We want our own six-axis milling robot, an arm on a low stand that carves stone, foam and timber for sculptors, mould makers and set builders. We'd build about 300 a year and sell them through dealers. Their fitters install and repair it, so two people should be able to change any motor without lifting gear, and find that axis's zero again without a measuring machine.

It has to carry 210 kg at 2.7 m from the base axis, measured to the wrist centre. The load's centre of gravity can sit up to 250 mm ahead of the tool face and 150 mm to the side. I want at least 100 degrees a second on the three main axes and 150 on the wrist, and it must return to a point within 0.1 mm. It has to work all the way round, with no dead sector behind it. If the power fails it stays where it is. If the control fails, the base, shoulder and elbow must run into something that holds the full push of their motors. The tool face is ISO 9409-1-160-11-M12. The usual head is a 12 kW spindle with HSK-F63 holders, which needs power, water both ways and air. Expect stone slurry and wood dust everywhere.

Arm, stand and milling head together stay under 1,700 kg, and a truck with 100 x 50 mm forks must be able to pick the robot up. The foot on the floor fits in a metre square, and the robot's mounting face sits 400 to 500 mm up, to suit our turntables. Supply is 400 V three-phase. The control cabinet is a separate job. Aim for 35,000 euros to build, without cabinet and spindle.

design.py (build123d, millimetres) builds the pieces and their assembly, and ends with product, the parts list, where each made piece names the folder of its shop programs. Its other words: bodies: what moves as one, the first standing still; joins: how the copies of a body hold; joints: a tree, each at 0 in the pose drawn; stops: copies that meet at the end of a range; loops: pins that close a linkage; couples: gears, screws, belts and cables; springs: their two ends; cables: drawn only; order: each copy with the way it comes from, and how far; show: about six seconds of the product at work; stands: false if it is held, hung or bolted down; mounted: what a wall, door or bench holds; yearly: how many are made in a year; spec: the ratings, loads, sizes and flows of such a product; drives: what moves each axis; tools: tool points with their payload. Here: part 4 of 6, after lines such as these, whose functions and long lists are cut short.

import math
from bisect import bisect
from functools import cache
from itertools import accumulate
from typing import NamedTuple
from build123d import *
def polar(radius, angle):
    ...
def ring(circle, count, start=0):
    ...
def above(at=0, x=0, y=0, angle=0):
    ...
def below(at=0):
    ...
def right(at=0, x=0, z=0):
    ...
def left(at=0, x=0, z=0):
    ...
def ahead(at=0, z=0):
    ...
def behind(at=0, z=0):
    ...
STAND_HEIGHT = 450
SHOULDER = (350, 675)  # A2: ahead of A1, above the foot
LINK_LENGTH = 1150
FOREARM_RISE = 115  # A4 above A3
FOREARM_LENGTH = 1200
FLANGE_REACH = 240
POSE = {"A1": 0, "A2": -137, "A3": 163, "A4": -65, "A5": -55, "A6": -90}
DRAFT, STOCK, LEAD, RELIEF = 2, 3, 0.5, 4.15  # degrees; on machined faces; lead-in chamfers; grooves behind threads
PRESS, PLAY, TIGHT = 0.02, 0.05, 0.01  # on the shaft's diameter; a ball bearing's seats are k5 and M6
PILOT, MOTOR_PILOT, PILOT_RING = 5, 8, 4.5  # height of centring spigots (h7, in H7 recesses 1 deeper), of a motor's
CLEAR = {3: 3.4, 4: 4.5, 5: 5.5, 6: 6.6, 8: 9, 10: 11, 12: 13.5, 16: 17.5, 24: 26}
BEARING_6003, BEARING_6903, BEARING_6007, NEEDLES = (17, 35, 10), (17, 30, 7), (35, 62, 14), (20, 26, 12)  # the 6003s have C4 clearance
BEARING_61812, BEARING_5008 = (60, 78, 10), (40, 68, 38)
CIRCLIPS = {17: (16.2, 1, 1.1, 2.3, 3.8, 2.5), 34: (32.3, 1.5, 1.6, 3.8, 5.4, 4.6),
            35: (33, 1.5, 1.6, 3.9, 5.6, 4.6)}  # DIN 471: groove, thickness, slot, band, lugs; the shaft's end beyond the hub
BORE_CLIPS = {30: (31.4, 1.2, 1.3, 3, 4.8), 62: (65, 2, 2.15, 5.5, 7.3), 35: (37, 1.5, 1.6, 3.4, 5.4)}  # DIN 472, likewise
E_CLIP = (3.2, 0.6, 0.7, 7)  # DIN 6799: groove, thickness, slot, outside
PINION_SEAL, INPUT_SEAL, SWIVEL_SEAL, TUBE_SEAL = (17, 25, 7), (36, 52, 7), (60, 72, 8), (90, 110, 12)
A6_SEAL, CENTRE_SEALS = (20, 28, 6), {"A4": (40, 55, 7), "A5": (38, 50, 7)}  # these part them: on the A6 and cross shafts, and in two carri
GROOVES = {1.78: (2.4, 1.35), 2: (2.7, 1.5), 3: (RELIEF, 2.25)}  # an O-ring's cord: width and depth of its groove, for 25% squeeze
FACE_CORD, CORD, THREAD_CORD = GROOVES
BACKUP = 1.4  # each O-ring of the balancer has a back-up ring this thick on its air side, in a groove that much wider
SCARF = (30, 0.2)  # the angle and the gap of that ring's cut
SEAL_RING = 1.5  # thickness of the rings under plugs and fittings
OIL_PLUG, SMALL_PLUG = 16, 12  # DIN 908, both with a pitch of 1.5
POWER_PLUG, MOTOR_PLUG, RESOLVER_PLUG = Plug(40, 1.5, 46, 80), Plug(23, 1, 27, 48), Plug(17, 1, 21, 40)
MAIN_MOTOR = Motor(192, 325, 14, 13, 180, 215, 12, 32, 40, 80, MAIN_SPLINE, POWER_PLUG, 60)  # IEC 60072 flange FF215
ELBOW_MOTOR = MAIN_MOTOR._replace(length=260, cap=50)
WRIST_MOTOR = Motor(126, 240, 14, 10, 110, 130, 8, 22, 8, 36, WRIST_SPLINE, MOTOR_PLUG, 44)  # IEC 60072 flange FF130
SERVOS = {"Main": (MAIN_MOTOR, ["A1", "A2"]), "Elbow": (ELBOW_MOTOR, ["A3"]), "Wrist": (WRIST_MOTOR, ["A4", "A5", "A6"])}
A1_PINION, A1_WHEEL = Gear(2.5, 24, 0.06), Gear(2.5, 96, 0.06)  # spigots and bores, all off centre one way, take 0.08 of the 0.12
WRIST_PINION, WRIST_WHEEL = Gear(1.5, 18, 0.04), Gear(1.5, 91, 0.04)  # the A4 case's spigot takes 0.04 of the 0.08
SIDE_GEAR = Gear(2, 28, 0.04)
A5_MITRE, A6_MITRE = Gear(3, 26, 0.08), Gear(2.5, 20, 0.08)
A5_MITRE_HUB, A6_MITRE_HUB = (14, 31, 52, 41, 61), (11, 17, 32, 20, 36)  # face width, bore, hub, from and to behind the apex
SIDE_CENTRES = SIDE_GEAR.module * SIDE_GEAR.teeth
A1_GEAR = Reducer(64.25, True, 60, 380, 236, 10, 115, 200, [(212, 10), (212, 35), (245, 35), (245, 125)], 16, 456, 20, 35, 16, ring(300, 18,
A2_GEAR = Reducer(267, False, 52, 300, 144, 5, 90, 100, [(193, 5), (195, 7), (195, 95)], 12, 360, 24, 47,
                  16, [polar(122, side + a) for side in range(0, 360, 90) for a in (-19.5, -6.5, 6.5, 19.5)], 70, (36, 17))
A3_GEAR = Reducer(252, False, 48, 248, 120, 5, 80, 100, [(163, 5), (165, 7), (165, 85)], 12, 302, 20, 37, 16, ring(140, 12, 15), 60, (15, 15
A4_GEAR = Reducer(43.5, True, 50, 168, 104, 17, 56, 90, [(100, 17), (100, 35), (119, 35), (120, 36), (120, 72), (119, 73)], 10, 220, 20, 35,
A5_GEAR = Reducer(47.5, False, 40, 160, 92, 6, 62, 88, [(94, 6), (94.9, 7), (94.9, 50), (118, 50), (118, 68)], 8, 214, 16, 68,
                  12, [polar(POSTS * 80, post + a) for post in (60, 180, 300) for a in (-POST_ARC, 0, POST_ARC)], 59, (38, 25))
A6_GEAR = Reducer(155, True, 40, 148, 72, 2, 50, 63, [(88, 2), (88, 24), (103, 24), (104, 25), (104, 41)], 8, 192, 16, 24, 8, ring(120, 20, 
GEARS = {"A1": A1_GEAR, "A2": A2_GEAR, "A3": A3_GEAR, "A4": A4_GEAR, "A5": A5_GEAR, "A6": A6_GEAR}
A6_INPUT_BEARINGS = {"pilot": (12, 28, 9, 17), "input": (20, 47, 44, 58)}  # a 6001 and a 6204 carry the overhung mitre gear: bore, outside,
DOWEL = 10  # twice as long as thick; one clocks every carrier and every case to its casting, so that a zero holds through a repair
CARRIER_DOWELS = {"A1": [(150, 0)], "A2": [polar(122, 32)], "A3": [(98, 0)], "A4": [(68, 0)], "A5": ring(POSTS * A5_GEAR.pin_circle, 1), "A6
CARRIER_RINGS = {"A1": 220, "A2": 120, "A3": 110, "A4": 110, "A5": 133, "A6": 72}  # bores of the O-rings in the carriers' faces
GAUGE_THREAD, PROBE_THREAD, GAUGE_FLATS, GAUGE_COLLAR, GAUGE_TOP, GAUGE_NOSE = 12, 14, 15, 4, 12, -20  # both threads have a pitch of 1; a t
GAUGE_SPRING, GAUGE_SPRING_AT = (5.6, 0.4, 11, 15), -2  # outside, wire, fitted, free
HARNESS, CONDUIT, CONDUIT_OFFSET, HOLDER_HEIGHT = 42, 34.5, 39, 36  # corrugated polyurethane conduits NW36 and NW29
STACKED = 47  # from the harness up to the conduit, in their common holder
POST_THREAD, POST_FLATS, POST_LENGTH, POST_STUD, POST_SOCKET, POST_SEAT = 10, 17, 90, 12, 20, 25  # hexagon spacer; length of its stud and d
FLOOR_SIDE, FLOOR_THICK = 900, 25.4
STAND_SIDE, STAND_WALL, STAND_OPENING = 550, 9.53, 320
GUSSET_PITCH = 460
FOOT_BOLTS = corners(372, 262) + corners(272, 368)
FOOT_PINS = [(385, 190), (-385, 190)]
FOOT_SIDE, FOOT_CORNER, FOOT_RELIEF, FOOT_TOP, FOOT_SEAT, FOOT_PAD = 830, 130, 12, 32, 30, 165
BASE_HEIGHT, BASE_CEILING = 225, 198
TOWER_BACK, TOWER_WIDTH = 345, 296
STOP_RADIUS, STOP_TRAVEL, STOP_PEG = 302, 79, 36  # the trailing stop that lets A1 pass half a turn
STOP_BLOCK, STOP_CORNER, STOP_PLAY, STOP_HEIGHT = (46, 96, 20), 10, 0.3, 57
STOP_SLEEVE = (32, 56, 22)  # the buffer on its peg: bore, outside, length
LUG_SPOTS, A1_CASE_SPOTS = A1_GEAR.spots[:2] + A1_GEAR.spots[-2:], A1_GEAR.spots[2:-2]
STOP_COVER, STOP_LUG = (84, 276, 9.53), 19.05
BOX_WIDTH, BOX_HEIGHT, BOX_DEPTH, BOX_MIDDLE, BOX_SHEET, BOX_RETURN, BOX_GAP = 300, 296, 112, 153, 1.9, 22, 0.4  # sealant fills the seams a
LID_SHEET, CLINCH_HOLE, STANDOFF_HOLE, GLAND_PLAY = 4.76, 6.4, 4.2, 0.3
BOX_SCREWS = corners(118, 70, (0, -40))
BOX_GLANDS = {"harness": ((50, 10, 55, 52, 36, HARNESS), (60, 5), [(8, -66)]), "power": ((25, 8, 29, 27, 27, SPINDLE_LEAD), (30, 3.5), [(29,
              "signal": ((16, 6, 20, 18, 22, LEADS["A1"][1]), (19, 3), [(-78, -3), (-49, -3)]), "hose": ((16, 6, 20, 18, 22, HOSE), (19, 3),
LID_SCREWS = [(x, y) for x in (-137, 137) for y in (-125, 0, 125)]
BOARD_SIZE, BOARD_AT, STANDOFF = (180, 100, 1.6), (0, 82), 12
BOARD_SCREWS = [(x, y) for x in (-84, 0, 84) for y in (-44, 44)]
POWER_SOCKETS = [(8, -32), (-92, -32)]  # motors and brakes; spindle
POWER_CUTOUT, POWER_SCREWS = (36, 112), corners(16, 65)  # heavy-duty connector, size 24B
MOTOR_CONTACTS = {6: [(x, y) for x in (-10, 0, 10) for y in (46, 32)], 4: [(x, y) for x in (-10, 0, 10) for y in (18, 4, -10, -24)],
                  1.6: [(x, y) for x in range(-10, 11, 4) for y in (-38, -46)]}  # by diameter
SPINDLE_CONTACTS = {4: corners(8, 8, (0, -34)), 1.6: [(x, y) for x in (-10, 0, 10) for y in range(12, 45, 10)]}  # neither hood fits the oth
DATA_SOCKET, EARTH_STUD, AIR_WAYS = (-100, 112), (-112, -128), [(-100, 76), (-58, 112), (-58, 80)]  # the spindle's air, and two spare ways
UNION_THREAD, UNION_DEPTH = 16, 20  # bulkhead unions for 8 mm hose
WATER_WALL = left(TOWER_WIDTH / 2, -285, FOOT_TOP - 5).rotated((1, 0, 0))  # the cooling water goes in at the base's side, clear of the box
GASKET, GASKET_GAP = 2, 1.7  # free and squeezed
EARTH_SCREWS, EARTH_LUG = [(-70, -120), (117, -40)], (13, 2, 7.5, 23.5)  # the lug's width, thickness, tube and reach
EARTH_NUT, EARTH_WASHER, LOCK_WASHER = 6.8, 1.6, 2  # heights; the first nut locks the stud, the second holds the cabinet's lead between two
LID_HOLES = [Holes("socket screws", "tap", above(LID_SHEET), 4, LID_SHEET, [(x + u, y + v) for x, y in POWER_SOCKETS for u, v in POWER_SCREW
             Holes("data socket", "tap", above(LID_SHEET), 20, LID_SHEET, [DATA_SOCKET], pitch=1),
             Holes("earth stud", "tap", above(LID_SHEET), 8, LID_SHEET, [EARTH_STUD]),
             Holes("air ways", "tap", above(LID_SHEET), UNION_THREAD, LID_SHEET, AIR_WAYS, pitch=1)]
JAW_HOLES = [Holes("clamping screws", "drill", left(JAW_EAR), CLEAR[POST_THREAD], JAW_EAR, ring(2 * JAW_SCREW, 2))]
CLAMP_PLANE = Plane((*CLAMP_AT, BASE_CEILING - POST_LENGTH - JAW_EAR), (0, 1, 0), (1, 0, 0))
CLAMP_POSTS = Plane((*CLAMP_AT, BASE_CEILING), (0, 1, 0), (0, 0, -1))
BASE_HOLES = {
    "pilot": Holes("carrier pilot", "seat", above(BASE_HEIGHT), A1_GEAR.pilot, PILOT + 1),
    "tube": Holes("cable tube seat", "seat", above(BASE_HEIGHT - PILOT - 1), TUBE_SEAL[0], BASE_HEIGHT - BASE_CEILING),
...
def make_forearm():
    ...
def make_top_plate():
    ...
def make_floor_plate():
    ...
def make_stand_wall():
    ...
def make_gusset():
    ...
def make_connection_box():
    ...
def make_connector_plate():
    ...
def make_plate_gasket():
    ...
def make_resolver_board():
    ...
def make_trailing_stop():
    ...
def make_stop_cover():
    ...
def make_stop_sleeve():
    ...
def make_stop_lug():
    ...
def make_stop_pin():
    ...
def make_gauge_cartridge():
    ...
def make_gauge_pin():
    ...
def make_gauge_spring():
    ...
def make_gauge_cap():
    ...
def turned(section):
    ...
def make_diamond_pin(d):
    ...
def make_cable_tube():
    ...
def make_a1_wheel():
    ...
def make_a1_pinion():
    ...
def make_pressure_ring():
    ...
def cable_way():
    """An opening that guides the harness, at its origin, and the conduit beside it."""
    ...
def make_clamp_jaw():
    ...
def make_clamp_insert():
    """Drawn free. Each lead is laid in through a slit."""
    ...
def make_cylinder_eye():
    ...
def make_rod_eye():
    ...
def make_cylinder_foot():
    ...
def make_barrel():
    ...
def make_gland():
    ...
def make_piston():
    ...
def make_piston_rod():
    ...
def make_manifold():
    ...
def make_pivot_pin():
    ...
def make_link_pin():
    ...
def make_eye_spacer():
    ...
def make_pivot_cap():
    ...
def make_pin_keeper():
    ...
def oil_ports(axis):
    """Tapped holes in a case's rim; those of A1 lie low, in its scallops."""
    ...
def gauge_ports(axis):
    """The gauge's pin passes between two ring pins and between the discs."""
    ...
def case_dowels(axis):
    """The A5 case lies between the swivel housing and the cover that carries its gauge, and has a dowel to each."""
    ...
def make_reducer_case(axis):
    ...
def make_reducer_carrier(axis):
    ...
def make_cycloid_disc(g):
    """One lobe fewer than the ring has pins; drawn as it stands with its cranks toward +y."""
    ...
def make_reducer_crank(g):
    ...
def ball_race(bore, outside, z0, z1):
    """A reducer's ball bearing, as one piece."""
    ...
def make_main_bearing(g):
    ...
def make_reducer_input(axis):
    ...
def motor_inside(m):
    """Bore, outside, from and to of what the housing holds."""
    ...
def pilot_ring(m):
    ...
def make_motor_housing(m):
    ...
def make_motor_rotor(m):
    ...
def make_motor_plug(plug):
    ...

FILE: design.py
# ---------------------------------------------------------------- bought: spindle

def make_spindle_housing():
    half, end = SPINDLE_SIDE / 2, SPINDLE_BODY / 2
    with BuildPart() as housing:
        pad(oblong(-half, half, -half, half, 16), -end, end)
        pad(oblong(-SPINDLE_AXIS, SPINDLE_FOOT - SPINDLE_AXIS, -102, 102, 2), -BRACKET[0] / 2, BRACKET[0] / 2)
        with BuildSketch(above(20 - end)):
            with Locations((half, 0)):
                with GridLocations(0, 16, 1, 6):
                    Rectangle(8, 6)
        extrude(amount=SPINDLE_BODY - 40, mode=Mode.SUBTRACT)
        turn([(0, end), (66, end), (66, end + 22), (56, end + 28), (56, SPINDLE_NOSE - 6), (48, SPINDLE_NOSE), (0, SPINDLE_NOSE)])
        turn([(0, -end), (62, -end), (62, -SPINDLE_TAIL, 10), (0, -SPINDLE_TAIL)])
        turn(solid(-20, (SPINDLE_PLUG.outside, 0), (SPINDLE_PLUG.thread, 10)), SPINDLE_SOCKET)
        turn([(0, -end - 50), (45, -end - 50), (45, -100), (60, -100), (60, 110), (45, 110), (45, SPINDLE_NOSE - 12), (33, SPINDLE_NOSE - 12),
              (33, SPINDLE_NOSE), (0, SPINDLE_NOSE)], mode=Mode.SUBTRACT)
        rods(CLEAR[10], -SPINDLE_AXIS, SPINDLE_FOOT - SPINDLE_AXIS, ahead(), [(y, x) for x, y in SPINDLE_SCREWS], Mode.SUBTRACT)
    return housing.part


def make_spindle_shaft():
    return turned([(0, -180), (27.5, -180), (27.5, -80), (38, -80), (38, 90), (27.5, 90), (27.5, SPINDLE_NOSE - 14), (31.5, SPINDLE_NOSE - 14),
                   (31.5, SPINDLE_NOSE + 4), (19, SPINDLE_NOSE + 4), (17.7, SPINDLE_NOSE - 22), (0, SPINDLE_NOSE - 22)])  # HSK-F63 socket


def make_tool_holder():
    end, (d, _, held) = HOLDER_LENGTH, CUTTER
    return turned([(0, -25), (17.75, -25), (19, 0), (31.5, 0), (31.5, 14), (27.5, 16), (27.5, 20), (31.5, 22), (31.5, 26), (21, 26),
                   (16.5, end), (d / 2, end), (d / 2, end - held), (0, end - held)])


def make_cutter():
    d, length, _ = CUTTER
    with BuildPart() as cutter:
        turn([(0, 0), (d / 2, 0), (d / 2, length, d / 2 - 0.5), (0, length)])
        for x, y in ring(d, 2):
            flute = Pos(x, y, length - 80) * Face(Wire.make_circle(0.3 * d))
            add(Solid.extrude_linear_with_rotation(flute, (0, 0, length - 80), (0, 0, 82), 200), mode=Mode.SUBTRACT)
    return cutter.part


# ---------------------------------------------------------------- bought: standard parts

@cache
def make_cap_screw(d, length):
    head, key = {3: (5.5, 2.5), 4: (7, 3), 5: (8.5, 4), 6: (10, 5), 8: (13, 6), 10: (16, 8), 12: (18, 10), 16: (24, 14)}[d]
    with BuildPart() as screw:
        turn([(0, -length), (d / 2 - 0.5, -length), (d / 2, 0.5 - length), (d / 2, 0), (head / 2, 0), (head / 2, 0.9 * d), (head / 2 - 0.1 * d, d), (0, d)])
        pad(hexagon(key), 0.45 * d, d, mode=Mode.SUBTRACT)
    return screw.part


def make_button_screw(d, length, head, height, key):
    with BuildPart() as screw:
        turn([(0, -length), (d / 2 - 0.5, -length), (d / 2, 0.5 - length), (d / 2, 0), (head / 2, 0), (head / 2, height, 0.85 * height), (0, height)])
        pad(hexagon(key), 0.4 * height, height, mode=Mode.SUBTRACT)
    return screw.part


def make_hexagon_bolt(d, length, flats, head):
    with BuildPart() as bolt:
        rods(d, -length, 0)
        pad(hexagon(flats), 0, head)
    return bolt.part


def make_nut(d, flats, height):
    with BuildPart() as nut:
        pad(hexagon(flats), 0, height)
        rods(d, 0, height, mode=Mode.SUBTRACT)
    return nut.part


def make_screw_plug(d, length, collar, key):
    with BuildPart() as plug:
        turn([(0, -length), (d / 2, -length), (d / 2, 0), (collar / 2, 0), (collar / 2, 3), (0, 3)])
        pad(hexagon(key), -4.5, 3, mode=Mode.SUBTRACT)
    return plug.part


def make_burst_plug():
    with BuildPart() as plug:
        add(make_screw_plug(12, 12, 17, 6))
        rods(5, -12, -4.8, mode=Mode.SUBTRACT)  # the disc is the floor of the key's socket
    return plug.part


def make_locknut(d, outside, width):
    with BuildPart() as nut:
        turn([(d / 2, 0), (outside / 2 - 3.5, 0), (outside / 2, 2), (outside / 2, width), (d / 2, width)])
        with BuildSketch():
            with PolarLocations(outside / 2, 4, 45):
                Rectangle(7, 8)
        extrude(amount=width, mode=Mode.SUBTRACT)
    return nut.part


def make_guide_band():
    bore, z0, z1 = GUIDE_BAND
    with BuildPart() as band:
        turn(bush(bore, BORE - PLAY, z0, z1))
        pad(oblong(0, BORE, -1, 1), z0, z1, mode=Mode.SUBTRACT)
    return band.part


def make_breather():
    with BuildPart() as breather:
        add(make_hexagon_bolt(BREATHER.d, 4, 8, 3))
        turn([(0, 3), (3.5, 3), (3, 9, 1.5), (0, 9)])
    return breather.part


def make_dowel(d, length):
    return turned([(0, 0), (d / 2 - LEAD, 0), (d / 2, 1), (d / 2, length - 1), (d / 2 - LEAD, length), (0, length)])


def make_circlip(d):
    groove, thick, _, band, lug, _ = CIRCLIPS[d]
    eyes = [(way * 0.9 * lug, -math.sqrt((groove / 2 + lug / 2) ** 2 - (0.9 * lug) ** 2)) for way in (1, -1)]
    with BuildPart() as clip:
        with BuildSketch():
            with Locations((0, 0.2 * band)):
                Circle(groove / 2 + 0.8 * band)
            with Locations(*eyes):
                Circle(0.55 * lug)
                Circle(0.22 * lug, mode=Mode.SUBTRACT)
            Circle(groove / 2, mode=Mode.SUBTRACT)
            Rectangle(lug, groove, align=(Align.CENTER, Align.MAX), mode=Mode.SUBTRACT)
        extrude(amount=thick)
    return clip.part


def make_bore_circlip(d):
    groove, thick, _, band, lug = BORE_CLIPS[d]
    with BuildPart() as clip:
        with BuildSketch():
            Circle(groove / 2)
            with Locations((0, -0.2 * band)):
                Circle(groove / 2 - 0.8 * band, mode=Mode.SUBTRACT)
            with Locations(*(polar(groove / 2 - 0.65 * lug, angle) for angle in (-70, -110))):
                Circle(0.45 * lug)
                Circle(0.2 * lug, mode=Mode.SUBTRACT)
            Rectangle(lug, groove, align=(Align.CENTER, Align.MAX), mode=Mode.SUBTRACT)
        extrude(amount=thick)
    return clip.part


def make_e_clip():
    groove, thick, _, outside = E_CLIP
    with BuildPart() as clip:
        turn(bush(groove, outside, 0, thick))
        pad(outline([(0, 0.4 * groove), (0, -0.4 * groove), (outside, -0.5 * groove), (outside, 0.5 * groove)]), 0, thick, mode=Mode.SUBTRACT)
        rods(0.5 * groove, 0, thick, spots=[polar(groove / 2, angle) for angle in (125, -125)], mode=Mode.SUBTRACT)
    return clip.part


def make_key(d):
    with BuildPart() as key:
        key_shape(d, 0, KEY_LENGTHS[d], Mode.ADD)
    return key.part


def raceway(land, middle, half, depth):
    return [(land, middle - half), (land - depth, middle - half + depth), (land - depth, middle + half - depth), (land, middle + half)]


def make_inner_ring(d, outside, width):
    land, middle = (d + 0.32 * (outside - d)) / 2, width / 2
    return turned([(d / 2, 0), (land, 0), *raceway(land, middle, 0.3 * width, 0.06 * (outside - d)), (land, width), (d / 2, width)])


def make_outer_ring(d, outside, width):
    """With its rolling elements and shields."""
    bore, shield = (d + 0.32 * (outside - d) + 0.1) / 2, (d + 0.72 * (outside - d)) / 2
    return turned([(bore, 0.3), (shield, 0.3), (shield, 0), (outside / 2, 0), (outside / 2, width), (shield, width), (shield, width - 0.3), (bore, width - 0.3),
                   *raceway(bore, width / 2, 0.3 * width, 0.06 * (outside - d))[::-1]])


def make_needle_bearing(d, outside, width):
    """A drawn cup with its needles, which run on the shaft itself."""
    return turned(hollow(0, [(outside, width)], [(d + 1, 1.2), (d + PLAY, width - 1.2), (d + 1, width)]))


def make_sealing_cap(d, width):
    """Its open side lies on z = 0; drawn free."""
    return turned([(0, width - 2), (d / 2 - 2.5, width - 2), (d / 2 - 2.5, 0), *stepped(0, (d + 0.3, width)), (0, width)])


def make_lip_seal(d, outside, width):
    """The air side lies on z = 0."""
    lip, rim = -min(0.12, 3 / (outside - d)), 1 + 0.3 / (outside - d)  # drawn free: both press on their seats
    section = [(0.3, 0), (0.93, 0), (rim, 0.1), (rim, 0.9), (0.93, 1), (0.72, 1), (0.72, 0.28), (0.42, 0.28), (0.42, 0.95), (0.25, 0.95), (lip, 0.8), (lip, 0.65), (0.25, 0.28)]
    return turned([((d + u * (outside - d)) / 2, v * width) for u, v in section])


def make_bellows(length):
    """One cuff grips the gland's head, the other the neck behind the rod's eye; both are drawn free."""
    first, last, root, wall, folds = BELLOWS
    start, end, outside, inside = CUFF_WALL, length - CUFF, [], []
    pitch = (end - start) / folds
    for k in range(folds):
        crest, z = (first + (last - first) * k / (folds - 1)) / 2, start + (k + 0.5) * pitch
        outside += [(root / 2, z - pitch / 2), (crest, z - wall), (crest + wall, z), (crest, z + wall)]
        inside += [(root / 2 - wall, z - pitch / 2), (root / 2, z - pitch / 2 + wall), (crest, z), (root / 2, z + pitch / 2 - wall)]
    wide, narrow = BARREL / 2, CUFF_SEAT / 2
    return turned([(wide - 0.5, -CUFF), (wide + CUFF_WALL, -CUFF), (wide + CUFF_WALL, start, 1), *outside, (root / 2, end + wall), (narrow + CUFF_WALL, end + wall),
                   (narrow + CUFF_WALL, length), (narrow - 0.5, length), (narrow - 0.5, end), (root / 2 - wall, end), (root / 2 - wall, end - wall), *inside[:-1][::-1],
                   (root / 2 - wall, 0), (wide - 0.5, 0)])


def make_cuff_clamp(seat):
    """A band whose ear has been pinched, so that it sinks into the cuff."""
    (width, thick), r = CUFF_BAND, seat / 2 + CUFF_WALL - 0.3
    with BuildPart() as clamp:
        with BuildSketch():
            Circle(r + thick)
            add(oblong(-4, 4, r - 1, r + 4, 1))
            Circle(r, mode=Mode.SUBTRACT)
            add(oblong(thick - 4, 4 - thick, r + thick, r + 4 - thick), mode=Mode.SUBTRACT)
        extrude(amount=width / 2, both=True)
    return clamp.part


def make_lock_washer():
    """Drawn pressed flat."""
    with BuildPart() as washer:
        turn(bush(8.1, 14.8, 0, LOCK_WASHER))
        pad(oblong(0, 8, -0.4, 0.4), 0, LOCK_WASHER, mode=Mode.SUBTRACT)
    return washer.part


def make_buffer(d, height, thread, length):
    return turned([(0, -length), (thread / 2, -length), (thread / 2, 0), (d / 2, 0), (d / 2, height, 0.15 * height), (0, height)])


def make_o_ring(bore, cord):
    """Drawn free, about its middle plane."""
    with BuildPart() as piece:
        Torus((bore + cord) / 2, cord / 2)
    return piece.part


def make_backup_ring(bore, cord):
    """It fills the depth of that O-ring's groove, and opens at its scarf cut to go on."""
    angle, gap = SCARF
    with BuildPart() as piece:
        turn(bush(bore, bore + 2 * GROOVES[cord][1], 0, BACKUP))
        pad(oblong(0, bore, -2 * BACKUP, 2 * BACKUP), -gap / 2, gap / 2, above(BACKUP / 2).rotated((angle, 0, 0)), Mode.SUBTRACT)
    return piece.part


def make_cover_ring():
    line = egg(*COVER_RING).wire()
    with BuildPart() as piece:
        with BuildSketch(Plane(line @ 0, z_dir=line % 0)):
            Circle(FACE_CORD / 2)
        sweep(path=line)
    return piece.part


def make_filling_valve():
    with BuildPart() as valve:
        turn([(0, -10), (6, -10), (6, 0), (7, 0), (7, 12), (9.5, 12), (9.5, 30, 2), (0, 30)])
        pad(hexagon(17), 0, 8)
    return valve.part


def make_earth_lug():
    width, thick, tube, reach = EARTH_LUG
    with BuildPart() as lug:
        pad(egg(width / 2, 12, tube / 2 - 1), 0, thick)
        turn(bush(5.5, tube, reach - 11, reach), ahead(0, tube / 2))
        rods(8.4, 0, thick, mode=Mode.SUBTRACT)
    return lug.part


def make_column_grommet():
    with BuildPart() as grommet:
        turn(bush(EXIT_HOLE - 8, EXIT_HOLE + 2, -26, 38))
        rods(EXIT_HOLE, -6, 6)
        pad(cable_way(), -6, 6, above(0, 0, -EXIT_OFFSET, 90), Mode.SUBTRACT)
    return grommet.part


def make_power_socket(contacts):
    width, height = POWER_CUTOUT
    with BuildPart() as socket:
        pad(oblong(-22, 22, -71, 71, 5), 0, 5)
        pad(oblong(-21, 21, -59, 59, 8), 5, 27)
        pad(oblong(1 - width / 2, width / 2 - 1, 1 - height / 2, height / 2 - 1, 3), -22, 0)
        rods(7, -27, 27, ahead(), [(-38, 17), (38, 17)])  # pins for the hood's levers
        pad(oblong(-17, 17, -55, 55, 5), 16, 27, mode=Mode.SUBTRACT)
        for d, spots in contacts.items():
            rods(d, 16, 25, spots=spots)
        rods(CLEAR[4], 0, 5, spots=POWER_SCREWS, mode=Mode.SUBTRACT)
    return socket.part


def make_fitting(thread, depth, flats, nose, length, bore, pins=0):
    """A screw-in fitting with a hexagon: a round socket or a cable gland."""
    with BuildPart() as fitting:
        rods(thread, -depth, 0)
        pad(hexagon(flats), 0, 6)
        turn([(0, 6), (nose / 2, 6), (nose / 2, length, 1.5), (0, length)])
        rods(bore, length / 2 if pins else -depth, length, mode=Mode.SUBTRACT)
        if pins:
            rods(1, length / 2, length - 3, spots=ring(0.7 * bore, pins))
    return fitting.part


def make_hose_union():
    """A collet and a seal in each end."""
    with BuildPart() as union:
        turn(solid(-UNION_DEPTH - 3, (13, -UNION_DEPTH), (UNION_THREAD, 19), (13, 22)))
        pad(hexagon(19), 0, 6)
        turn(solid(-UNION_DEPTH - 3, (8, -5), (6, 4), (8, 22), lead=0), mode=Mode.SUBTRACT)
    return union.part


def holder_ring(d):
    return [(d / 2, -14, 4), (d / 2 + 8, -14, 2), (d / 2 + 8, 14, 2), (d / 2, 14, 4)]


def make_conduit_holder(d):
    """A clamp whose ribs catch in a conduit's corrugations; round leads it takes a rubber insert. Both are left out"""
    with BuildPart() as holder:
        turn([(0, -12), (5, -12), (5, 0), (17, 0), (13, HOLDER_HEIGHT - d / 2 - 3), (0, HOLDER_HEIGHT - d / 2 - 3)])
        turn(holder_ring(d), ahead(0, HOLDER_HEIGHT))
    return holder.part


def make_trunk_holder():
    """The conduit's clamp is stacked on the harness's."""
    with BuildPart() as holder:
        add(make_conduit_holder(HARNESS))
        turn(holder_ring(CONDUIT), ahead(0, HOLDER_HEIGHT + STACKED))
    return holder.part


def make_cable_post():
    with BuildPart() as post:
        rods(POST_THREAD, -POST_STUD, 0)
        pad(hexagon(POST_FLATS), 0, POST_LENGTH)
        rods(POST_THREAD, POST_LENGTH - POST_SOCKET, POST_LENGTH, mode=Mode.SUBTRACT)
    return post.part


def make_retractor():
    """A guide tube on two feet. A spring in it draws the conduit back from the wrist; spring and slider are left out"""
    (d, length), (y, z) = RETRACTOR, RETRACTOR_AXIS
    on = Plane((0, y, z), (0, 1, 0), (1, 0, 0))
    with BuildPart() as retractor:
        turn(solid(-length / 2, (d + 6, 25 - length / 2), (d, length / 2 - 25), (d + 6, length / 2), lead=2), on)
        for x, _ in RETRACTOR_FEET:
            pad(outline([(16, 0), (16, 8), (-14, 8, 4), (y + 18, z), (y - 10, z - 15), (-26, 0)]), x - 18, x + 18, ahead())
        turn(solid(-length / 2, (CONDUIT + 3, 20 - length / 2), (d - 6, length / 2 - 20), (CONDUIT + 3, length / 2), lead=-6), on, Mode.SUBTRACT)
        rods(CLEAR[10], 0, 8, spots=RETRACTOR_FEET, mode=Mode.SUBTRACT)
    return retractor.part


# ---------------------------------------------------------------- places

def toward(place, other):
    """The angle, about one wheel's axis, at which it meets the other."""
    p = (place.inverse() * other * Pos(0, 0, 1)).position
    return math.degrees(math.atan2(p.Y, p.X))


def meshed(place, gear, mate, mate_gear):
    """The place, turned about its axis until the gear's teeth stand in its mate's gaps."""
    phase = toward(mate, place) * mate_gear.teeth / 360
    return place * Rot(0, 0, toward(place, mate) - (0.5 - phase) * 360 / gear.teeth)


def up(z):
    return Pos(0, 0, z)


def outward(spot):
    """A frame on that spot whose x points away from the axis."""
    return Plane((*spot, 0), (*spot, 0), (0, 0, 1)).location


FLIP = Rot(180, 0, 0)
MAIN_AXES, WRIST_AXES = ("A1", "A2", "A3"), ("A4", "A5", "A6")
BASE = up(STAND_HEIGHT) * Rot(0, 0, 90)
COLUMN = BASE * Rot(0, 0, -POSE["A1"])
LINK = COLUMN * Pos(SHOULDER[0], 0, SHOULDER[1]) * Rot(0, POSE["A2"], 0)
FOREARM = LINK * Pos(LINK_LENGTH, 0, 0) * Rot(0, POSE["A3"], 0)
NECK = FOREARM * Pos(FOREARM_LENGTH, 0, FOREARM_RISE) * Rot(POSE["A4"], 0, 0)
SWIVEL = NECK * Rot(0, POSE["A5"], 0)
HAND = SWIVEL * Rot(POSE["A6"], 0, 0)
BOX = BASE * behind(TOWER_BACK, BOX_MIDDLE).location
LID = BOX * up(BOX_DEPTH + GASKET_GAP + LID_SHEET)
BOARD = BOX * Pos(*BOARD_AT, STANDOFF)
STOP = BASE * Pos(-STOP_RADIUS, 0, BASE_HEIGHT)
WRIST = FOREARM * ahead(FOREARM_FRONT, FOREARM_RISE).location
FLANGE = HAND * ahead(FLANGE_REACH).location
SPINDLE = FLANGE * Plane((0, 0, BRACKET[2] + SPINDLE_AXIS), (0, 0, 1), (1, 0, 0)).location
TOOL = SPINDLE * up(SPINDLE_NOSE + 4)

TAIL_PIN, EAR_PIN = COLUMN * right(0, *PIVOT).location, LINK * right(0, *EAR).location
PULL = (TAIL_PIN.inverse() * EAR_PIN).position
REAR_EYE = TAIL_PIN * up(BALANCER_SIDE) * Rot(0, 0, toward(TAIL_PIN, EAR_PIN))
FRONT_EYE = REAR_EYE * Pos(PULL.length, 0, 0)
CYLINDER = REAR_EYE * Rot(0, 90, 0)
PISTON_AT = PULL.length - ROD_EYE_LENGTH - ROD_LENGTH
BLOCK = CYLINDER * up(MANIFOLD_AT)

A6_FACE = behind(FLANGE_THICK - FLANGE_REACH).location
CARRIERS = {"A1": BASE * up(BASE_HEIGHT), "A2": COLUMN * right(CHEEK, *SHOULDER).location, "A3": FOREARM * right(ELBOW_CHEEK).location,
            "A4": NECK * behind(NECK_LENGTH).location, "A5": NECK * left(NECK_LEFT).location, "A6": HAND * A6_FACE}
CASES = {"A1": COLUMN * up(BASE_HEIGHT), "A2": LINK * right(CHEEK).location, "A3": LINK * right(ELBOW_CHEEK, LINK_LENGTH).location,
         "A4": WRIST * up(SPUR_FRONT + A4_GEAR.length) * FLIP, "A5": SWIVEL * left(NECK_LEFT).location, "A6": SWIVEL * A6_FACE}
MOTORS = {"A1": COLUMN * A1_SEAT.location * Rot(0, 180, 0), "A2": COLUMN * right(CUP_FLOOR, *SHOULDER).location * Rot(0, 0, 90),
          "A3": FOREARM * right(-A3_MOTOR_FACE).location * Rot(0, 0, -90), "A6": WRIST * up(BODY_BACK) * Rot(0, 0, -90),
          **{axis: WRIST * Pos(*spot, -FOREARM_BACK - FOREARM_FRONT) * Rot(0, 0, -90) for axis, spot in zip(WRIST_SHAFTS, WRIST_SPOTS)}}
PINIONS = {axis: meshed(WRIST * Pos(*spot), WRIST_PINION, WRIST, WRIST_WHEEL) for axis, spot in zip(WRIST_SHAFTS, WRIST_SPOTS)}

A1_PINION_PLACE = meshed(COLUMN * A1_SEAT.location * up(-MAIN_MOTOR.shoulder - A1_PINION_WIDTH), A1_PINION, COLUMN, A1_WHEEL)
ROTORS = {**MOTORS, "A1": A1_PINION_PLACE * up(MAIN_MOTOR.shoulder + A1_PINION_WIDTH) * FLIP, "A6": WRIST * up(BODY_BACK),
          **{axis: place * up(-FOREARM_BACK - FOREARM_FRONT) for axis, place in PINIONS.items()}}
APEX = WRIST * up(WRIST_CENTRE) * FLIP
CARTRIDGES = [NECK * right().location, SWIVEL * right(0, 2 * SIDE_CENTRES).location]
FIRST_CROSS = meshed(CARTRIDGES[0], A6_MITRE, APEX, A6_MITRE)
IDLER = meshed(SWIVEL * right(0, SIDE_CENTRES).location, SIDE_GEAR, FIRST_CROSS, SIDE_GEAR)
CROSSES = [FIRST_CROSS, meshed(CARTRIDGES[1], SIDE_GEAR, IDLER, SIDE_GEAR)]
A5_MITRE_PLACE = meshed(NECK * left().location, A5_MITRE, APEX, A5_MITRE)
A6_MITRE_PLACE = meshed(SWIVEL * ahead(2 * SIDE_CENTRES).location, A6_MITRE, CROSSES[1], A6_MITRE)
INPUTS = {"A1": CASES["A1"], "A2": CARRIERS["A2"], "A3": CARRIERS["A3"], "A4": CASES["A4"], "A5": A5_MITRE_PLACE * up(NECK_LEFT),
          "A6": A6_MITRE_PLACE * up(SWIVEL_FRONT + A6_GEAR.face - 2 * SIDE_CENTRES) * FLIP}
SEATS_6003 = [*(place * up(z) for place in PINIONS.values() for z in (BODY_FLOOR - BEARING_6003[2], SPUR_FLOOR)),
              *(place * up(z) for place in CARTRIDGES for z in (CARTRIDGE_FROM, CARTRIDGE_TO - BEARING_6003[2])), IDLER * up(SIDE_GEAR_AT + 2)]
SEATS_6007 = [WRIST * up(BODY_BEARING), WRIST * up(NECK_BEARING)]
SEAT_61812 = SWIVEL * right(CARTRIDGE_COLLAR - BEARING_61812[2]).location
SEATS_5008 = [eye * up(-RACE) for eye in (REAR_EYE, FRONT_EYE)]
A5_COVER_PLACE = CASES["A5"] * up(A5_GEAR.length)
GAUGES = [A5_COVER_PLACE * A5_COVER_HOLES[2].on.location if axis == "A5" else CASES[axis] * gauge_ports(axis)[0].on.location for axis in GEARS]
OIL_PLUGS = [*(CASES[axis] * port.on.location for axis in MAIN_AXES for port in oil_ports(axis)), *(WRIST * on.location for on in BODY_PLUGS),
             *(A5_COVER_PLACE * A5_COVER_HOLES[1].on.location * Pos(*spot) for spot in A5_COVER_HOLES[1].spots), COLUMN * FILLER.location,
             *(SWIVEL * on.location for on in SIDE_PLUGS), WRIST * SPUR_PLUG.location]
SMALL_PLUGS = [*(NECK * on.location for on in (*NECK_PLUGS, NECK_SUMP)), *(CASES["A6"] * port.on.location for port in oil_ports("A6"))]
# Each of these seals faces the room that lies higher when the wrist hangs down.
A6_SEALS = [WRIST * up(A6_SEAL_TO) * FLIP, CARTRIDGES[0] * up(CROSS_SEAL_AT + A6_SEAL[2]) * FLIP, CARTRIDGES[1] * up(CROSS_SEAL_AT)]
SHIMS = [*(place * up(z) for place in CROSSES for z in (A6_MITRE_HUB[4], CROSS_FROM)), A6_MITRE_PLACE * up(A6_MITRE_HUB[4])]
# The A5 carrier brings its own dowel, since the fork slides over the neck's face before it.
CARRIER_PINS = [CARRIERS[axis] * outward(spot) * Rot(180 * (axis == "A5"), 0, 0) for axis, (spot,) in CARRIER_DOWELS.items()]
CASE_DOWELS = [*(CASES[axis] * case_dowels(axis)[0].on.location * outward(g.dowel) * FLIP for axis, g in GEARS.items()),
               A5_COVER_PLACE * up(A5_COVER - DOWEL) * outward(A5_COVER_HOLES[3].spots[0]) * FLIP, WRIST * outward(A4_GEAR.dowel)]
PLUGS = {axis: [MOTORS[axis] * Pos(*socket) * FLIP for socket in motor.sockets] for motor, axes in SERVOS.values() for axis in axes}
HARNESS_HOLDER, TOP_HOLDER = (FOREARM * TOP_PADS[1].location * Pos(*spot) for spot in TOP_STUDS)
ARM = FLANGE * ARM_SEAT.location
CABLE_POSTS = [*(BASE * CLAMP_POSTS.location * Pos(*spot) for spot in JAW_HOLES[0].spots), *(COLUMN * on.location for on in (TRUNK_POST, LEAD_HOLDER))]
TRUNK_HOLDER = CABLE_POSTS[2] * up(POST_LENGTH)
HOLDERS = [TOP_HOLDER, *(FOREARM * on.location for on in SIDE_PADS), CABLE_POSTS[3] * up(POST_LENGTH) * Rot(0, 0, 90 - A1_MOTOR_ANGLE), ARM * ARM_HOLES[1].on.location]
CLAMP = BASE * CLAMP_PLANE.location
JAWS = [CLAMP * Rot(0, 0, angle) for angle in (0, 180)]
OUTLETS = {kind: [BOX * Pos(*spot) for spot in spots] for kind, (*_, spots) in BOX_GLANDS.items()}
RETRACTOR_PLACE = FOREARM * RETRACTOR_PAD.location
HATCH_COVER = FOREARM * HATCH.location * up(GASKET_GAP + LID_SHEET)
GLANDS = [HATCH_COVER * up(-LID_SHEET) * hole.on.location for hole in HATCH_GLANDS]
EARTH_LUGS = [LID * Pos(*EARTH_STUD, -LID_SHEET) * FLIP, *(BOX * Pos(*spot, BOX_SHEET) * Rot(0, 0, 180 * k) for k, spot in enumerate(EARTH_SCREWS)), LINK * LINK_EARTH.location]
EARTH_STACK = [LID * Pos(*EARTH_STUD, z) for z in accumulate((0, EARTH_NUT, EARTH_WASHER, EARTH_WASHER, LOCK_WASHER))]
UNIONS = [LID * Pos(*AIR_WAYS[0]), *(BASE * WATER_WALL.location * Pos(*spot) for spot in BASE_HOLES["water"].spots)]
ACCUMULATORS = [BLOCK * Pos(*spot) * FLIP for spot in MANIFOLD_HOLES["ports"].spots]
FITTINGS = [BLOCK * port.location for port in (GAUGE_PORT, *OIL_PORTS)]  # gauge, filling valve, plug
A3_SCREW_SEAT = FOREARM * left(ELBOW_WALL - ELBOW_CHEEK).location


def crank_places(axis):
    g = GEARS[axis]
    angle = g.pins * toward(CARRIERS[axis], CASES[axis] * Pos(1, 0))
    return [CARRIERS[axis] * Pos(*spot) * Rot(0, 0, angle) for spot in ring(g.crank_circle, 3)]


def cam_places(axis):
    return [crank_places(axis)[0] * Pos(0, way * GEARS[axis].throw, GEARS[axis].level(part)) for way, part in ((1, 0.31), (-1, 0.78))]


def copies(piece, places):
    return [place * piece for place in places]


def discs(axis):
    shifts = [(CARRIERS[axis].inverse() * cam).position - Vector(GEARS[axis].crank_circle / 2, 0) for cam in cam_places(axis)]
    return copies(make_cycloid_disc(GEARS[axis]), [CARRIERS[axis] * Pos(shifts[0]), CARRIERS[axis] * Pos(shifts[1]) * FLIP])


def cranks(axis):
    return copies(make_reducer_crank(GEARS[axis]), crank_places(axis))


def main_bearings(axis):
    g = GEARS[axis]
    return copies(make_main_bearing(g), [CASES[axis], CASES[axis] * up(g.level(0.8) - g.level(0.11))])


def input_bearing(name):
    return CARRIERS["A6"] * ball_race(*A6_INPUT_BEARINGS[name])


def main_seal(axis):
    g = GEARS[axis]
    return CASES[axis] * up(g.level(0.01)) * make_lip_seal(2 * g.journal, 2 * g.race, 0.09 * g.width)


def centre_seal(axis):
    return CARRIERS[axis] * up(1) * make_lip_seal(*CENTRE_SEALS[axis])


def in_groove(cord):
    """From a face to the middle of the O-ring in it."""
    return up(-GROOVES[cord][1] / 2)


def case_ring(axis):
    return CASES[axis] * up(GEARS[axis].face) * in_groove(CORD) * make_o_ring(GEARS[axis].case_ring, CORD)


def carrier_ring(axis):
    return CARRIERS[axis] * FLIP * in_groove(CORD) * make_o_ring(CARRIER_RINGS[axis], CORD)


def motors(kind, part):
    motor, axes = SERVOS[kind]
    if part == "housing":
        return copies(make_motor_housing(motor), [MOTORS[axis] for axis in axes])
    if part == "rotor":
        return copies(make_motor_rotor(motor), [ROTORS[axis] for axis in axes])
    if part == "seal":
        bore, outside, z0, z1 = motor_inside(motor)[part]
        return copies(make_lip_seal(bore, outside, z1 - z0), [MOTORS[axis] * up(z0) for axis in axes])
    shifts = (0, motor.cap - motor.length + 36) if part == "bearing" else (0,)
    return copies(turned(bush(*motor_inside(motor)[part])), [MOTORS[axis] * up(z) for axis in axes for z in shifts])


def glands(kind, *others):
    return copies(make_fitting(*BOX_GLANDS[kind][0]), [*others, *(place * FLIP for place in OUTLETS[kind])])


def gland_nuts(kind):
    (thread, *_), nut, _ = BOX_GLANDS[kind]
    return copies(make_nut(thread, *nut), [place * up(BOX_SHEET) for place in OUTLETS[kind]])


def screws(d, length, places, spots=((0, 0),)):
    """Cap screws whose heads bear on each place's plane."""
    return copies(make_cap_screw(d, length), [place * Pos(*spot) for place in places for spot in spots])


if __name__ == "__main__":
    sides = [Rot(0, 0, angle) * up(FLOOR_THICK) for angle in range(0, 360, 90)]
    assembly = Compound(children=[
        # stand
        make_floor_plate(),  # Floor plate-1
        *copies(make_stand_wall(), [side * right(STAND_SIDE / 2 - STAND_WALL).location for side in sides]),  # Stand wall
        *copies(make_gusset(), [side * right((way * GUSSET_PITCH - STAND_WALL) / 2, STAND_SIDE / 2).location for side in sides for way in (1, -1)]),  # Gusset
        BASE * make_top_plate(),  # Top plate-1
        *copies(make_dowel(20, 50), [BASE * Pos(*spot, -22) for spot in FOOT_PINS]),  # Locating pin
        *copies(turned(bush(25, 44, 0, 4)), [BASE * Pos(*spot, FOOT_SEAT) for spot in FOOT_BOLTS]),  # Foot washer
        *copies(make_hexagon_bolt(24, 60, 36, 15), [BASE * Pos(*spot, FOOT_SEAT + 4) for spot in FOOT_BOLTS]),  # Foot bolt
        # base and connection box
        BASE * make_base(),  # Base-1
        BASE * make_cable_tube(),  # Cable tube-1
        CLAMP * up(-GROMMET / 2) * make_clamp_insert(),  # Clamp insert-1
        *copies(make_clamp_jaw(), JAWS),  # Clamp jaw
        *screws(POST_THREAD, 100, [JAWS[1] * JAW_HOLES[0].on.location], JAW_HOLES[0].spots),  # Clamp screw
        *copies(make_cable_post(), CABLE_POSTS),  # Cable post
        STOP * up(-STOP_BLOCK[2]) * make_trailing_stop(),  # Trailing stop-1
        STOP * make_stop_cover(),  # Stop cover-1
        STOP * up(STOP_HEIGHT - STOP_BLOCK[2] - STOP_SLEEVE[2]) * make_stop_sleeve(),  # Stop sleeve-1
        *copies(make_button_screw(8, 20, 14, 4.4, 5), [STOP * Pos(*spot, STOP_COVER[2]) for spot in BASE_HOLES["cover"].spots]),  # Stop cover screw
        BOX * make_connection_box(),  # Connection box-1
        *screws(6, 16, [BOX * up(BOX_SHEET)], BOX_SCREWS),  # Box screw
        *glands("harness"),  # Harness gland
        *gland_nuts("harness"),  # Harness gland nut
        *glands("power"),  # Power gland
        *gland_nuts("power"),  # Power gland nut
        *glands("signal", GLANDS[1]),  # Signal gland
        *glands("hose"),  # Hose gland
        *gland_nuts("signal"),  # Small gland nut
        *gland_nuts("hose"),  # Small gland nut
        *copies(turned([(2.5, -0.9), (3.2, -0.9), (3.2, 0), (4.35, 0), (4.35, 2), (2.5, 2)]), [BOX * Pos(*spot, BOX_DEPTH - BOX_SHEET) * FLIP for spot in LID_SCREWS]),  # Clinch nut
        *copies(turned(bush(3, STANDOFF_HOLE, 0, STANDOFF)), [BOARD * Pos(*spot, -STANDOFF) for spot in BOARD_SCREWS]),  # Standoff
        BOARD * make_resolver_board(),  # Resolver board-1
        *screws(3, 8, [BOARD * up(BOARD_SIZE[2])], BOARD_SCREWS),  # Board screw
        LID * up(-LID_SHEET - GASKET) * make_plate_gasket(),  # Plate gasket-1
        LID * up(-LID_SHEET) * make_connector_plate(),  # Connector plate-1
        *screws(5, 12, [LID], LID_SCREWS),  # Plate screw
        LID * Pos(*POWER_SOCKETS[0]) * make_power_socket(MOTOR_CONTACTS),  # Power socket-1
        LID * Pos(*POWER_SOCKETS[1]) * make_power_socket(SPINDLE_CONTACTS),  # Spindle socket-1
        *screws(4, 10, [LID * up(5)], LID_HOLES[0].spots),  # Socket screw
        LID * Pos(*DATA_SOCKET) * make_fitting(20, 12, 27, 23, 24, 18, 12),  # Data socket-1
        *copies(make_hose_union(), UNIONS),  # Hose union
        *copies(make_hexagon_bolt(UNION_THREAD, 8, 19, 7), [LID * Pos(*spot) for spot in AIR_WAYS[1:]]),  # Blanking plug
        *copies(make_earth_lug(), EARTH_LUGS),  # Earth lug
        *screws(8, 16, [place * up(EARTH_LUG[1]) for place in EARTH_LUGS[1:]]),  # Earth screw
        EARTH_LUGS[0] * up(EARTH_LUG[1] + LOCK_WASHER) * make_hexagon_bolt(8, 35, 13, 5.3),  # Earth stud-1
        *copies(make_lock_washer(), [EARTH_LUGS[0] * up(EARTH_LUG[1]), EARTH_STACK[3]]),  # Lock washer
        *copies(turned(bush(8.4, 16, 0, EARTH_WASHER)), EARTH_STACK[1:3]),  # Earth washer
        *copies(make_nut(8, 13, EARTH_NUT), [EARTH_STACK[0], EARTH_STACK[4]]),  # Earth nut
        # reducers and motors
        CASES["A1"] * make_reducer_case("A1"),  # A1 reducer case-1
        CARRIERS["A1"] * make_reducer_carrier("A1"),  # A1 reducer carrier-1
        INPUTS["A1"] * make_reducer_input("A1"),  # A1 input gear-1
        *discs("A1"),  # A1 cycloid disc
        *cranks("A1"),  # A1 crank
        *main_bearings("A1"),  # A1 main bearing
        main_seal("A1"),  # A1 main seal-1
        case_ring("A1"),  # A1 case O-ring-1
        carrier_ring("A1"),  # A1 carrier O-ring-1
        CASES["A2"] * make_reducer_case("A2"),  # A2 reducer case-1
        CARRIERS["A2"] * make_reducer_carrier("A2"),  # A2 reducer carrier-1
        INPUTS["A2"] * make_reducer_input("A2"),  # A2 input gear-1
        *discs("A2"),  # A2 cycloid disc
        *cranks("A2"),  # A2 crank
        *main_bearings("A2"),  # A2 main bearing
        main_seal("A2"),  # A2 main seal-1
        case_ring("A2"),  # A2 case O-ring-1
        carrier_ring("A2"),  # A2 carrier O-ring-1
        CASES["A3"] * make_reducer_case("A3"),  # A3 reducer case-1
        CARRIERS["A3"] * make_reducer_carrier("A3"),  # A3 reducer carrier-1
        INPUTS["A3"] * make_reducer_input("A3"),  # A3 input gear-1
        *discs("A3"),  # A3 cycloid disc
        *cranks("A3"),  # A3 crank
        *main_bearings("A3"),  # A3 main bearing
        main_seal("A3"),  # A3 main seal-1
        case_ring("A3"),  # A3 case O-ring-1
        carrier_ring("A3"),  # A3 carrier O-ring-1
        CASES["A4"] * make_reducer_case("A4"),  # A4 reducer case-1
        CARRIERS["A4"] * make_reducer_carrier("A4"),  # A4 reducer carrier-1
        INPUTS["A4"] * make_reducer_input("A4"),  # A4 input gear-1
        *discs("A4"),  # A4 cycloid disc
        *cranks("A4"),  # A4 crank
        *main_bearings("A4"),  # A4 main bearing
        main_seal("A4"),  # A4 main seal-1
        centre_seal("A4"),  # A4 centre seal-1
        case_ring("A4"),  # A4 case O-ring-1
        carrier_ring("A4"),  # A4 carrier O-ring-1
        CASES["A5"] * make_reducer_case("A5"),  # A5 reducer case-1
        CARRIERS["A5"] * make_reducer_carrier("A5"),  # A5 reducer carrier-1
        INPUTS["A5"] * make_reducer_input("A5"),  # A5 input gear-1
        *discs("A5"),  # A5 cycloid disc
        *cranks("A5"),  # A5 crank
        *main_bearings("A5"),  # A5 main bearing
        main_seal("A5"),  # A5 main seal-1
        centre_seal("A5"),  # A5 centre seal-1
        case_ring("A5"),  # A5 case O-ring-1
        carrier_ring("A5"),  # A5 carrier O-ring-1
        CASES["A6"] * make_reducer_case("A6"),  # A6 reducer case-1
        CARRIERS["A6"] * make_reducer_carrier("A6"),  # A6 reducer carrier-1
        INPUTS["A6"] * make_reducer_input("A6"),  # A6 input gear-1
        *discs("A6"),  # A6 cycloid disc
        *cranks("A6"),  # A6 crank
        *main_bearings("A6"),  # A6 main bearing
        input_bearing("pilot"),  # A6 pilot bearing-1
        input_bearing("input"),  # A6 input bearing-1
        main_seal("A6"),  # A6 main seal-1
        case_ring("A6"),  # A6 case O-ring-1
        carrier_ring("A6"),  # A6 carrier O-ring-1
        *motors("Main", "housing"),  # Main motor housing
        *motors("Main", "rotor"),  # Main motor rotor
        *motors("Main", "stator"),  # Main motor stator
        *motors("Main", "brake"),  # Main motor brake
        *motors("Main", "resolver"),  # Main motor resolver
        *motors("Main", "seal"),  # Main motor seal
        *motors("Main", "bearing"),  # Main motor bearing
        *motors("Elbow", "housing"),  # Elbow motor housing
        *motors("Elbow", "rotor"),  # Elbow motor rotor
        *motors("Elbow", "stator"),  # Elbow motor stator
        *motors("Elbow", "brake"),  # Elbow motor brake
        *motors("Elbow", "resolver"),  # Elbow motor resolver
        *motors("Elbow", "seal"),  # Elbow motor seal
        *motors("Elbow", "bearing"),  # Elbow motor bearing
        *motors("Wrist", "housing"),  # Wrist motor housing
        *motors("Wrist", "rotor"),  # Wrist motor rotor
        *motors("Wrist", "stator"),  # Wrist motor stator
        *motors("Wrist", "brake"),  # Wrist motor brake
        *motors("Wrist", "resolver"),  # Wrist motor resolver
        *motors("Wrist", "seal"),  # Wrist motor seal
        *motors("Wrist", "bearing"),  # Wrist motor bearing
        *copies(make_motor_plug(POWER_PLUG), [PLUGS[axis][0] for axis in MAIN_AXES]),  # Power plug
        *copies(make_motor_plug(MOTOR_PLUG), [PLUGS[axis][0] for axis in WRIST_AXES]),  # Motor plug
        *copies(make_motor_plug(RESOLVER_PLUG), [PLUGS[axis][1] for axis in GEARS]),  # Resolver plug
        *screws(12, 30, [MOTORS[a] * FLIP * up(MAIN_MOTOR.flange) for a in ("A1", "A2")], MAIN_MOTOR.spots),  # Main motor screw
        *screws(12, 30, [MOTORS["A3"] * FLIP * up(ELBOW_MOTOR.flange)], ELBOW_MOTOR.spots),  # Elbow motor screw
        *screws(8, 25, [MOTORS[a] * FLIP * up(WRIST_MOTOR.flange) for a in WRIST_AXES], WRIST_MOTOR.spots),  # Wrist motor screw
        *copies(make_gauge_cartridge(), GAUGES),  # Gauge cartridge
        *copies(make_gauge_pin(), GAUGES),  # Gauge pin
        *copies(make_gauge_spring(), [place * up(GAUGE_SPRING_AT) for place in GAUGES]),  # Gauge spring
        *copies(make_e_clip(), [place * up(z) for place in GAUGES for z in (GAUGE_NOSE - E_CLIP[1], GAUGE_CLIP)]),  # Gauge clip
        *copies(make_gauge_cap(), [place * up(GAUGE_COLLAR) for place in GAUGES]),  # Gauge cap
        *copies(make_o_ring(pilot_ring(MAIN_MOTOR), CORD), [MOTORS[axis] * up(PILOT_RING) for axis in MAIN_AXES]),  # Main motor O-ring
        *copies(make_o_ring(pilot_ring(WRIST_MOTOR), CORD), [MOTORS[axis] * up(PILOT_RING) for axis in WRIST_AXES]),  # Wrist motor O-ring
        *copies(turned(bush(16.2, 20, 0, SEAL_RING)), OIL_PLUGS),  # Plug ring
        *copies(make_screw_plug(OIL_PLUG, 12, 21, 8), [place * up(SEAL_RING) for place in OIL_PLUGS]),  # Oil plug
        *copies(turned(bush(12.2, 15.5, 0, SEAL_RING)), SMALL_PLUGS),  # Small plug ring
        *copies(make_screw_plug(SMALL_PLUG, 12, 17, 6), [place * up(SEAL_RING) for place in SMALL_PLUGS]),  # Small oil plug
        *copies(make_diamond_pin(DOWEL), CARRIER_PINS),  # Carrier dowel
        *copies(make_diamond_pin(DOWEL), CASE_DOWELS),  # Case dowel
        # column
        COLUMN * make_column(),  # Column-1
        *screws(16, 55, [BASE * below(BASE_CEILING).location], A1_GEAR.carrier_spots),  # A1 carrier screw

        *screws(16, 120, [CASES["A1"] * up(A1_GEAR.heads) * FLIP], A1_CASE_SPOTS),  # A1 case screw
        CASES["A1"] * up(A1_GEAR.heads - STOP_LUG) * make_stop_lug(),  # Stop lug-1
        *screws(16, 140, [CASES["A1"] * up(A1_GEAR.heads - STOP_LUG) * FLIP], LUG_SPOTS),  # Lug screw
        COLUMN * up(A1_WHEEL_AT) * make_a1_wheel(),  # A1 wheel-1
        *screws(8, 20, [COLUMN * up(A1_WHEEL_AT + A1_WHEEL_WEB)], A1_WHEEL_SCREWS),  # A1 wheel screw
        A1_PINION_PLACE * make_a1_pinion(),  # A1 pinion-1
        A1_PINION_PLACE * FLIP * turned(bush(8.4, 36, 0, 3)),  # Pinion washer-1
        *screws(8, 20, [A1_PINION_PLACE * FLIP * up(3)]),  # Pinion screw
        COLUMN * below(DECK - 1).location * make_lip_seal(*TUBE_SEAL),  # Tube seal-1
        *copies(make_buffer(*BUFFER), [*(COLUMN * seat.location for seat in A2_BUFFERS), *(FOREARM * seat.location for seat in A3_BUFFERS)]),  # Buffer
        *screws(16, 60, [COLUMN * COLUMN_HOLES["A2 seat"].on.location], A2_GEAR.carrier_spots),  # A2 carrier screw
        # link arm
        LINK * make_link_arm(),  # Link arm-1
        *screws(12, 70, [CASES["A2"] * up(A2_GEAR.heads) * FLIP], A2_GEAR.spots),  # A2 case screw
        *screws(12, 70, [CASES["A3"] * up(A3_GEAR.heads) * FLIP], A3_GEAR.spots),  # A3 case screw
        *copies(make_stop_pin(), [LINK * LINK_HOLES[name].on.location for name in ("A2 stop", "A3 stop")]),  # Stop pin
        # balancer
        TAIL_PIN * make_pivot_pin(),  # Pivot pin-1
        TAIL_PIN * PIVOT_SCREWS.on.location * make_pivot_cap(),  # Pivot cap-1
        EAR_PIN * make_link_pin(),  # Link pin-1
        EAR_PIN * make_eye_spacer(),  # Eye spacer-1
        EAR_PIN * up(EAR_FACE) * make_pin_keeper(),  # Pin keeper-1
        *screws(8, 20, [TAIL_PIN * PIVOT_SCREWS.on.location * up(KEEPER)], PIVOT_SCREWS.spots),  # Keeper screw
        *screws(8, 20, [EAR_PIN * up(EAR_FACE + KEEPER)], LINK_HOLES["keeper"].spots),  # Keeper screw
        *copies(make_inner_ring(*BEARING_5008), SEATS_5008),  # Eye bearing inner ring
        *copies(make_outer_ring(*BEARING_5008), SEATS_5008),  # Eye bearing outer ring
        REAR_EYE * make_cylinder_eye(),  # Cylinder eye-1
        CYLINDER * make_cylinder_foot(),  # Cylinder foot-1
        CYLINDER * make_barrel(),  # Barrel-1
        CYLINDER * make_gland(),  # Gland-1
        CYLINDER * up(GLAND_FROM + SEAL_GROOVE[1]) * FLIP * make_lip_seal(*ROD_SEAL),  # Rod seal-1
        CYLINDER * up(GLAND_TO - WIPER[2]) * make_lip_seal(*WIPER),  # Wiper-1
        BLOCK * make_manifold(),  # Manifold-1
        CYLINDER * up(MANIFOLD_RINGS[0]) * make_o_ring(BARREL_GROOVES[0][0], CORD),  # Collar O-ring-1
        CYLINDER * up(MANIFOLD_RINGS[1]) * make_o_ring(BARREL_GROOVES[1][0], CORD),  # Manifold O-ring-1
        CYLINDER * up(MANIFOLD_TO) * make_locknut(*LOCKNUT),  # Manifold nut-1
        CYLINDER * BREATHER.on.location * make_breather(),  # Breather-1
        CYLINDER * up(GLAND_GROOVE[1] + RELIEF / 2) * make_o_ring(BORE, THREAD_CORD),  # Gland O-ring-1
        CYLINDER * up(PISTON_AT - RING_LAND - RELIEF / 2) * make_o_ring(ROD_NECK, THREAD_CORD),  # Rod O-ring-1
        CYLINDER * up(BARREL_GROOVES[0][1]) * make_backup_ring(*BALANCER_RINGS["Collar"]),  # Collar back-up ring-1
        CYLINDER * up(BARREL_GROOVES[1][2] - BACKUP) * make_backup_ring(*BALANCER_RINGS["Manifold"]),  # Manifold back-up ring-1
        CYLINDER * up(GLAND_GROOVE[2] - BACKUP) * make_backup_ring(*BALANCER_RINGS["Gland"]),  # Gland back-up ring-1
        CYLINDER * up(PISTON_AT + ROD_GROOVE[1]) * make_backup_ring(*BALANCER_RINGS["Rod"]),  # Rod back-up ring-1
        *copies(turned(bush(18.7, 26, 0, SEAL_RING)), ACCUMULATORS),  # Accumulator seal
        *copies(turned(ACCUMULATOR), [place * up(SEAL_RING) for place in ACCUMULATORS]),  # Accumulator
        *copies(turned(bush(12.7, 18, 0, SEAL_RING)), FITTINGS),  # Fitting seal
        FITTINGS[0] * up(SEAL_RING) * turned(PRESSURE_GAUGE),  # Pressure gauge-1
        FITTINGS[1] * up(SEAL_RING) * make_filling_valve(),  # Filling valve-1
        FITTINGS[2] * up(SEAL_RING) * make_burst_plug(),  # Manifold plug-1
        CYLINDER * up(PISTON_AT) * make_piston_rod(),  # Piston rod-1
        CYLINDER * up(PISTON_AT) * make_piston(),  # Piston-1
        CYLINDER * up(PISTON_AT) * make_guide_band(),  # Guide band-1
        CYLINDER * up(PISTON_AT - SEAL_GROOVE[1]) * make_lip_seal(*PISTON_SEAL),  # Piston seal-1
        CYLINDER * up(GLAND_TO) * make_bellows(PISTON_AT + ROD_LENGTH - GLAND_TO),  # Bellows-1
        CYLINDER * up(GLAND_TO - CUFF / 2) * make_cuff_clamp(BARREL),  # Gland cuff clamp-1
        CYLINDER * up(PISTON_AT + ROD_LENGTH - CUFF / 2) * make_cuff_clamp(CUFF_SEAT),  # Rod cuff clamp-1
        FRONT_EYE * Rot(0, 0, 180) * make_rod_eye(),  # Rod eye-1
        # forearm
        FOREARM * make_forearm(),  # Forearm-1
        FOREARM * FOREARM_HOLES["seal"].on.location * up(-INPUT_SEAL[2] - 1) * make_lip_seal(*INPUT_SEAL),  # Input seal-1
        A3_SCREW_SEAT * make_pressure_ring(),  # Pressure ring-1
